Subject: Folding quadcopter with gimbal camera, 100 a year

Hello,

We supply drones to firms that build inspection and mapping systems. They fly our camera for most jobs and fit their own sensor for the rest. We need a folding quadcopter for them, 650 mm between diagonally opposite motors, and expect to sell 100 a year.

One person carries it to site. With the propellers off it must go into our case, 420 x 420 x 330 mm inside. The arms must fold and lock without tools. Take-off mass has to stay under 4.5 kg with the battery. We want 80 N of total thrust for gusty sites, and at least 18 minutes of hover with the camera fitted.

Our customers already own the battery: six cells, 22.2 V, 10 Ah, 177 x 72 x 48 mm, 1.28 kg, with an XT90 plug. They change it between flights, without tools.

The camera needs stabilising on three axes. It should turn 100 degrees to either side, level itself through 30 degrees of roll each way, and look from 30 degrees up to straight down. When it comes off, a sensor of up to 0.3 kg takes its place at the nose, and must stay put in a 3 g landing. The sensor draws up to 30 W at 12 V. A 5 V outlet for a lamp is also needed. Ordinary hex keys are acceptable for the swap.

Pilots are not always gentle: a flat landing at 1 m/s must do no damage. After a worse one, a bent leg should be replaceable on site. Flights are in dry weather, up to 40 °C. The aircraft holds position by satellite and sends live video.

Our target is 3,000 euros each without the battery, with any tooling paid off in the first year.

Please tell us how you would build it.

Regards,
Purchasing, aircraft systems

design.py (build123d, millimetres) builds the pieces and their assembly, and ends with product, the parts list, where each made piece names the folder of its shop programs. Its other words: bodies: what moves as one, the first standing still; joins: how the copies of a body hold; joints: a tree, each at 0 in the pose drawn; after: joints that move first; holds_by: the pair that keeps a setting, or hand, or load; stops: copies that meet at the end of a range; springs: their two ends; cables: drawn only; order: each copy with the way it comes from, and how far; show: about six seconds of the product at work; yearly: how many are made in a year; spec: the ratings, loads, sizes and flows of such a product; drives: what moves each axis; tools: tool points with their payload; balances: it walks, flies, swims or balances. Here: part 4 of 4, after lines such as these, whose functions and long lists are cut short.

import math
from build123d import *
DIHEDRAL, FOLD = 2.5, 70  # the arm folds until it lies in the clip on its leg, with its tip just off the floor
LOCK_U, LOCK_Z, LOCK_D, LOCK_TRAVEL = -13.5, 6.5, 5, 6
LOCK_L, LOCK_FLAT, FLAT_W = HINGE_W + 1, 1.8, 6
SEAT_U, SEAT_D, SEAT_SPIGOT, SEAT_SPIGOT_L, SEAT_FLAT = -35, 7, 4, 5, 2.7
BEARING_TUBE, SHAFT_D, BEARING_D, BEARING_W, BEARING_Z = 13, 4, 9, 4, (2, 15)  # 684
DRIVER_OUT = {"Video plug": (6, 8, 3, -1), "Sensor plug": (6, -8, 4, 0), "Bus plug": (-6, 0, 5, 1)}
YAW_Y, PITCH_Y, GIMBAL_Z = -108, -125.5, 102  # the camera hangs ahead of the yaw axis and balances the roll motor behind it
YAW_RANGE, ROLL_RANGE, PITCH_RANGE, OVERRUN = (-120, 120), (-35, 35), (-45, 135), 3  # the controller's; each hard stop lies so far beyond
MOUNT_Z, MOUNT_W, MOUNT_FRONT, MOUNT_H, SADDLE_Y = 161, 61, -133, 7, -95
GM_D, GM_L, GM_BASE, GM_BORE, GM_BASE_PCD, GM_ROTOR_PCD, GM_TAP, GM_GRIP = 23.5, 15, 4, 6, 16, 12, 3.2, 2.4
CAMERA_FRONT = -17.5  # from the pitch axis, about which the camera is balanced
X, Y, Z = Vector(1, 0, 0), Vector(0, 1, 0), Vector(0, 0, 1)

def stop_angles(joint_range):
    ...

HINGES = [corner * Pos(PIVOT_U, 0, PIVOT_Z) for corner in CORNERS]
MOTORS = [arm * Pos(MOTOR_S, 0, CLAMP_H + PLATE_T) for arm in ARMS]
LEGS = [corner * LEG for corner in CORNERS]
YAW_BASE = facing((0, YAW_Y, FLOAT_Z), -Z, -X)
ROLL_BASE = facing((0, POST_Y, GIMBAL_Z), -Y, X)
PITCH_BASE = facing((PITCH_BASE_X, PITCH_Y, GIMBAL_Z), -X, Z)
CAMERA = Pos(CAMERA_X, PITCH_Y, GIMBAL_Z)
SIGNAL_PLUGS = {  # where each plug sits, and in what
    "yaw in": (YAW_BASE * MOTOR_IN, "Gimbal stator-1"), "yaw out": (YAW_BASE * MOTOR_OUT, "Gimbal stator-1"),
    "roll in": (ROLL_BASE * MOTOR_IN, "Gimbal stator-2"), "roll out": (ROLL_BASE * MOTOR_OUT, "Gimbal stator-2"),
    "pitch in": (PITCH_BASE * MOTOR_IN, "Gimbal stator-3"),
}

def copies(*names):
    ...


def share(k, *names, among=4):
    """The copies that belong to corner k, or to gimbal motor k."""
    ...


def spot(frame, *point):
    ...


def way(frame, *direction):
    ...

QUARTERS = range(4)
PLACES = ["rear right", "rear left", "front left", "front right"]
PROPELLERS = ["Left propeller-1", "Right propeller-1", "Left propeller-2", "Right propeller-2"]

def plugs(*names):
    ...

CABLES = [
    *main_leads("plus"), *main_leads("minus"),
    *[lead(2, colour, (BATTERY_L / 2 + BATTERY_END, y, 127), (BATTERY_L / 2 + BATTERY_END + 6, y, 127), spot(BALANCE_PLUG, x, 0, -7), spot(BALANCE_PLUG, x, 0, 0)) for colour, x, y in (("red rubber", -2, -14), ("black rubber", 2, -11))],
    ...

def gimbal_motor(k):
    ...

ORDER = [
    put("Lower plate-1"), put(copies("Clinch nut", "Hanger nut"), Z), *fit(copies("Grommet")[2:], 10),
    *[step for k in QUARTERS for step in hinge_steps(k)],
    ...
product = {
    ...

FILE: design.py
    "bodies": {
        "frame": [],
        **{f"{place} arm": share(k, "Arm sleeve", "Arm tube", "Arm grommet", "Sleeve grommet", "Wire tie", "Phase coupler", "Sleeve screw", "Tube clamp", "Motor plate", "Clamp screw", "Clamp nut", "Motor base", "Motor stator", "Motor bearing", "Motor screw") for k, place in enumerate(PLACES)},
        **{f"{place} rotor": [PROPELLERS[k], *share(k, "Motor bell", "Propeller cap", "Propeller screw")] for k, place in enumerate(PLACES)},
        **{f"{place} lock": share(k, "Lock pin", "Guide rod", "Lock knob", "Knob screw") for k, place in enumerate(PLACES)},
        "yaw": ["Gimbal rotor-1", "Gimbal stator-2", *copies("Yaw arm", "Yaw pin", "Post screw"), *share(0, "Rotor screw", among=3), *plugs("roll in", "roll out")],
        "roll": ["Gimbal rotor-2", "Gimbal stator-3", *copies("Roll arm", "Roll weight", "Weight screw", "Weight nut"), *share(1, "Rotor screw", among=3), *copies("Stator screw")[4:], *plugs("pitch in")],
        "camera": ["Gimbal rotor-3", *share(2, "Rotor screw", among=3),
                   *copies("Camera cradle", "Cradle screw", "Camera shell", "Camera core", "Camera sensor", "Camera back", "Back screw", "Core screw", "Camera plug", "Camera grommet")],
    },
    # Every screw without a lock nut, but for the tapping screws, goes in with medium threadlocker.
    "joins": [
        *[[f"Guide rod-{k + 1}", f"Lock pin-{k + 1}", "glue"] for k in QUARTERS],  # retaining compound
        *[[f"Arm tube-{k + 1}", clamp, "clamp"] for k in QUARTERS for clamp in share(k, "Arm sleeve", "Tube clamp")],
        *[[f"Leg-{k + 1}", clamp, "clamp"] for k in QUARTERS for clamp in share(k, "Leg socket", "Arm clip")],
        *[[f"Payload rail-{k % 2 + 1}", clamp, "clamp"] for k, clamp in enumerate(copies("Rail hanger", "Rail saddle"))],
        *[[insert, ("Nose panel-1", "Tail panel-1", "Side panel-1", "Side panel-2")[k % 8 // 2], "press"] for k, insert in enumerate(copies("Panel insert"))],  # knurled and melted in, as the next
        *[[insert, "Canopy-1", "press"] for insert in copies("Canopy insert")],
        *[[nut, "Lower plate-1", "press"] for nut in copies("Clinch nut", "Hanger nut")], *[[stop, "Gimbal plate-1", "press"] for stop in copies("Yaw stop")], ["Yaw pin-1", "Yaw arm-1", "press"],
        ["Camera sensor-1", "Camera core-1", "glue"],  # epoxy, so that it feels just what the lens does
        *[[controller, "Lower plate-1", "glue"] for controller in copies("Speed controller")],  # double-sided tape, as the next five
        ["Flight controller-1", "Controller plate-1", "glue"], ["Buzzer-1", "Avionics deck-1", "glue"], ["Satellite receiver-1", "Crown-1", "glue"], ["Battery pad-1", "Battery tray-1", "glue"], ["Battery mat-1", "Battery pad-1", "glue"],
        *[[tie, controller, "tie"] for tie, controller in zip(copies("Cable tie"), copies("Speed controller"))],
        *[[f"Wire tie-{k + 1}", coupler, "tie"] for k in QUARTERS for coupler in share(k, "Phase coupler")], ["Loom tie-1", "Left belly-1", "tie"],
        *[[strap, held, "tie"] for strap in copies("Battery strap") for held in ("Battery-1", "Battery tray-1")],
        ["Camera plug-1", "Camera core-1", "press"], ["Battery plug-1", "Main plug-1", "press"],  # held by their sprung contacts and unplugged by hand, as the next
        *[[plug, socket, "press"] for plug, (_, socket) in zip(copies("Signal plug"), SIGNAL_PLUGS.values())],
        *[[plug, "Gimbal driver-1", "snap"] for plug in copies(*DRIVER_OUT)],
    ],
    "joints": [
        # With its arm folded, a lock pin that is let go runs on through its spare travel to the slot's end
        *[{"name": f"{place} lock", "type": "slide", "on": "frame", "moves": f"{place} lock", "at": spot(HINGES[k], LOCK_U, 0, LOCK_Z), "axis": way(HINGES[k], -1, 0, 0), "range": [0, LOCK_TRAVEL]} for k, place in enumerate(PLACES)],
        *[{"name": f"{place} fold", "type": "hinge", "on": "frame", "moves": f"{place} arm", "at": HINGES[k].position, "axis": way(HINGES[k], 0, 1, 0), "range": [0, FOLD],
           "after": {f"{place} lock": LOCK_TRAVEL}, "holds_by": [f"Lock pin-{k + 1}", f"Arm sleeve-{k + 1}"]} for k, place in enumerate(PLACES)],
        *[{"name": f"{place} rotor", "type": "hinge", "on": f"{place} arm", "moves": f"{place} rotor", "at": spot(MOTORS[k], 0, 0, BEARING_Z[1]), "axis": way(MOTORS[k], 0, 0, (1, -1)[k % 2])} for k, place in enumerate(PLACES)],
        {"name": "yaw", "type": "hinge", "on": "frame", "moves": "yaw", "at": spot(YAW_BASE, 0, 0, GM_BASE), "axis": Z, "range": list(YAW_RANGE)},
        {"name": "roll", "type": "hinge", "on": "yaw", "moves": "roll", "at": spot(ROLL_BASE, 0, 0, GM_BASE), "axis": Y, "range": list(ROLL_RANGE)},
        {"name": "pitch", "type": "hinge", "on": "roll", "moves": "camera", "at": spot(PITCH_BASE, 0, 0, GM_BASE), "axis": X, "range": list(PITCH_RANGE)},
    ],
    "stops": [
        *[{"joint": f"{place} lock", "at": 0, "between": [f"Lock pin-{k + 1}", f"Arm sleeve-{k + 1}"]} for k, place in enumerate(PLACES)],
        *[{"joint": f"{place} lock", "at": LOCK_TRAVEL, "between": [f"Lock pin-{k + 1}", f"Hinge cheek-{2 * k + 1}"]} for k, place in enumerate(PLACES)],
        *[{"joint": f"{place} fold", "at": 0, "between": [f"Arm sleeve-{k + 1}", f"Hinge cheek-{2 * k + 1}"]} for k, place in enumerate(PLACES)],
        *[{"joint": f"{place} fold", "at": FOLD, "between": [f"Arm tube-{k + 1}", f"Arm clip-{k + 1}"]} for k, place in enumerate(PLACES)],
        *[{"joint": "yaw", "at": at, "between": ["Yaw pin-1", stop]} for at, stop in zip(stop_angles(YAW_RANGE), copies("Yaw stop"))],
        *[{"joint": joint, "at": at, "between": pair} for joint, span, pair in (("roll", ROLL_RANGE, ["Roll arm-1", "Yaw arm-1"]), ("pitch", PITCH_RANGE, ["Camera cradle-1", "Roll arm-1"])) for at in stop_angles(span)],
    ],
    "springs": [{"copy": f"Lock spring-{k + 1}", "from": ["frame", spot(HINGES[k], SEAT_U + SEAT_FLAT, 0, LOCK_Z)], "to": [f"{place} lock", spot(HINGES[k], LOCK_U - LOCK_FLAT, 0, LOCK_Z)]} for k, place in enumerate(PLACES)],
    "drives": [
        # 380 rpm/V gives 0.025 N m an ampere: 12 A steadily, 18 A at the full thrust of 20 N, 6,500 rpm
        *[{"joint": f"{place} rotor", "by": [f"Motor base-{k + 1}", f"Motor bell-{k + 1}"], "rated": 0.3, "peak": 0.45, "speed": 39000, "brake": False} for k, place in enumerate(PLACES)],
        *[{"joint": joint, "by": gimbal_motor(k), "rated": 0.02, "peak": 0.035, "speed": 300, "brake": False} for k, joint in enumerate(("yaw", "roll", "pitch"))],
    ],
    # The nose mount is rated for a payload that takes the gimbal's place.
    "tools": [{"on": "Payload mount-1", "at": [0, YAW_Y, MOUNT_Z], "payload_kg": 0.3}, {"on": "Camera core-1", "at": spot(CAMERA, 0, CAMERA_FRONT - 2, 0), "payload_kg": 0}],
    "cables": CABLES,
    "order": ORDER,
    "show": [
        {"move": {**{f"{place} rotor": 720 for place in PLACES}, "yaw": -70, "pitch": 35, "roll": 35}, "seconds": 1.5, "steady": True},
        {"move": {**{f"{place} rotor": 1440 for place in PLACES}, "yaw": 70, "pitch": 100, "roll": -25}, "seconds": 1.5, "steady": True},
        {"move": {**{f"{place} rotor": 2160 for place in PLACES}, "yaw": 0, "pitch": 0, "roll": 0}, "seconds": 1.5, "steady": True},
        {"move": {f"{place} lock": LOCK_TRAVEL for place in PLACES}, "seconds": 0.4},
        {"move": {f"{place} fold": FOLD for place in PLACES}, "seconds": 1.3},
        {"move": {f"{place} fold": 0 for place in PLACES}, "seconds": 1},
        {"move": {f"{place} lock": 0 for place in PLACES}, "seconds": 0.3},
    ],
    "spec": {
        "grams": 3500,
        "volts": 22.2,
        # Full thrust, the payload in a landing of 3 g, and the feet in a hard landing at 1 m/s
        "loads": [{"on": f"Motor base-{k + 1}", "newtons": 20, "way": [0, 0, 1], "at": MOTORS[k].position} for k in QUARTERS] + [{"on": "Payload mount-1", "newtons": 9, "way": [0, 0, -1], "at": [0, YAW_Y, MOUNT_Z]}]
        + [{"on": f"Leg-{k + 1}", "newtons": 105, "way": [0, 0, 1], "at": LEGS[k].position} for k in QUARTERS],
    },
}
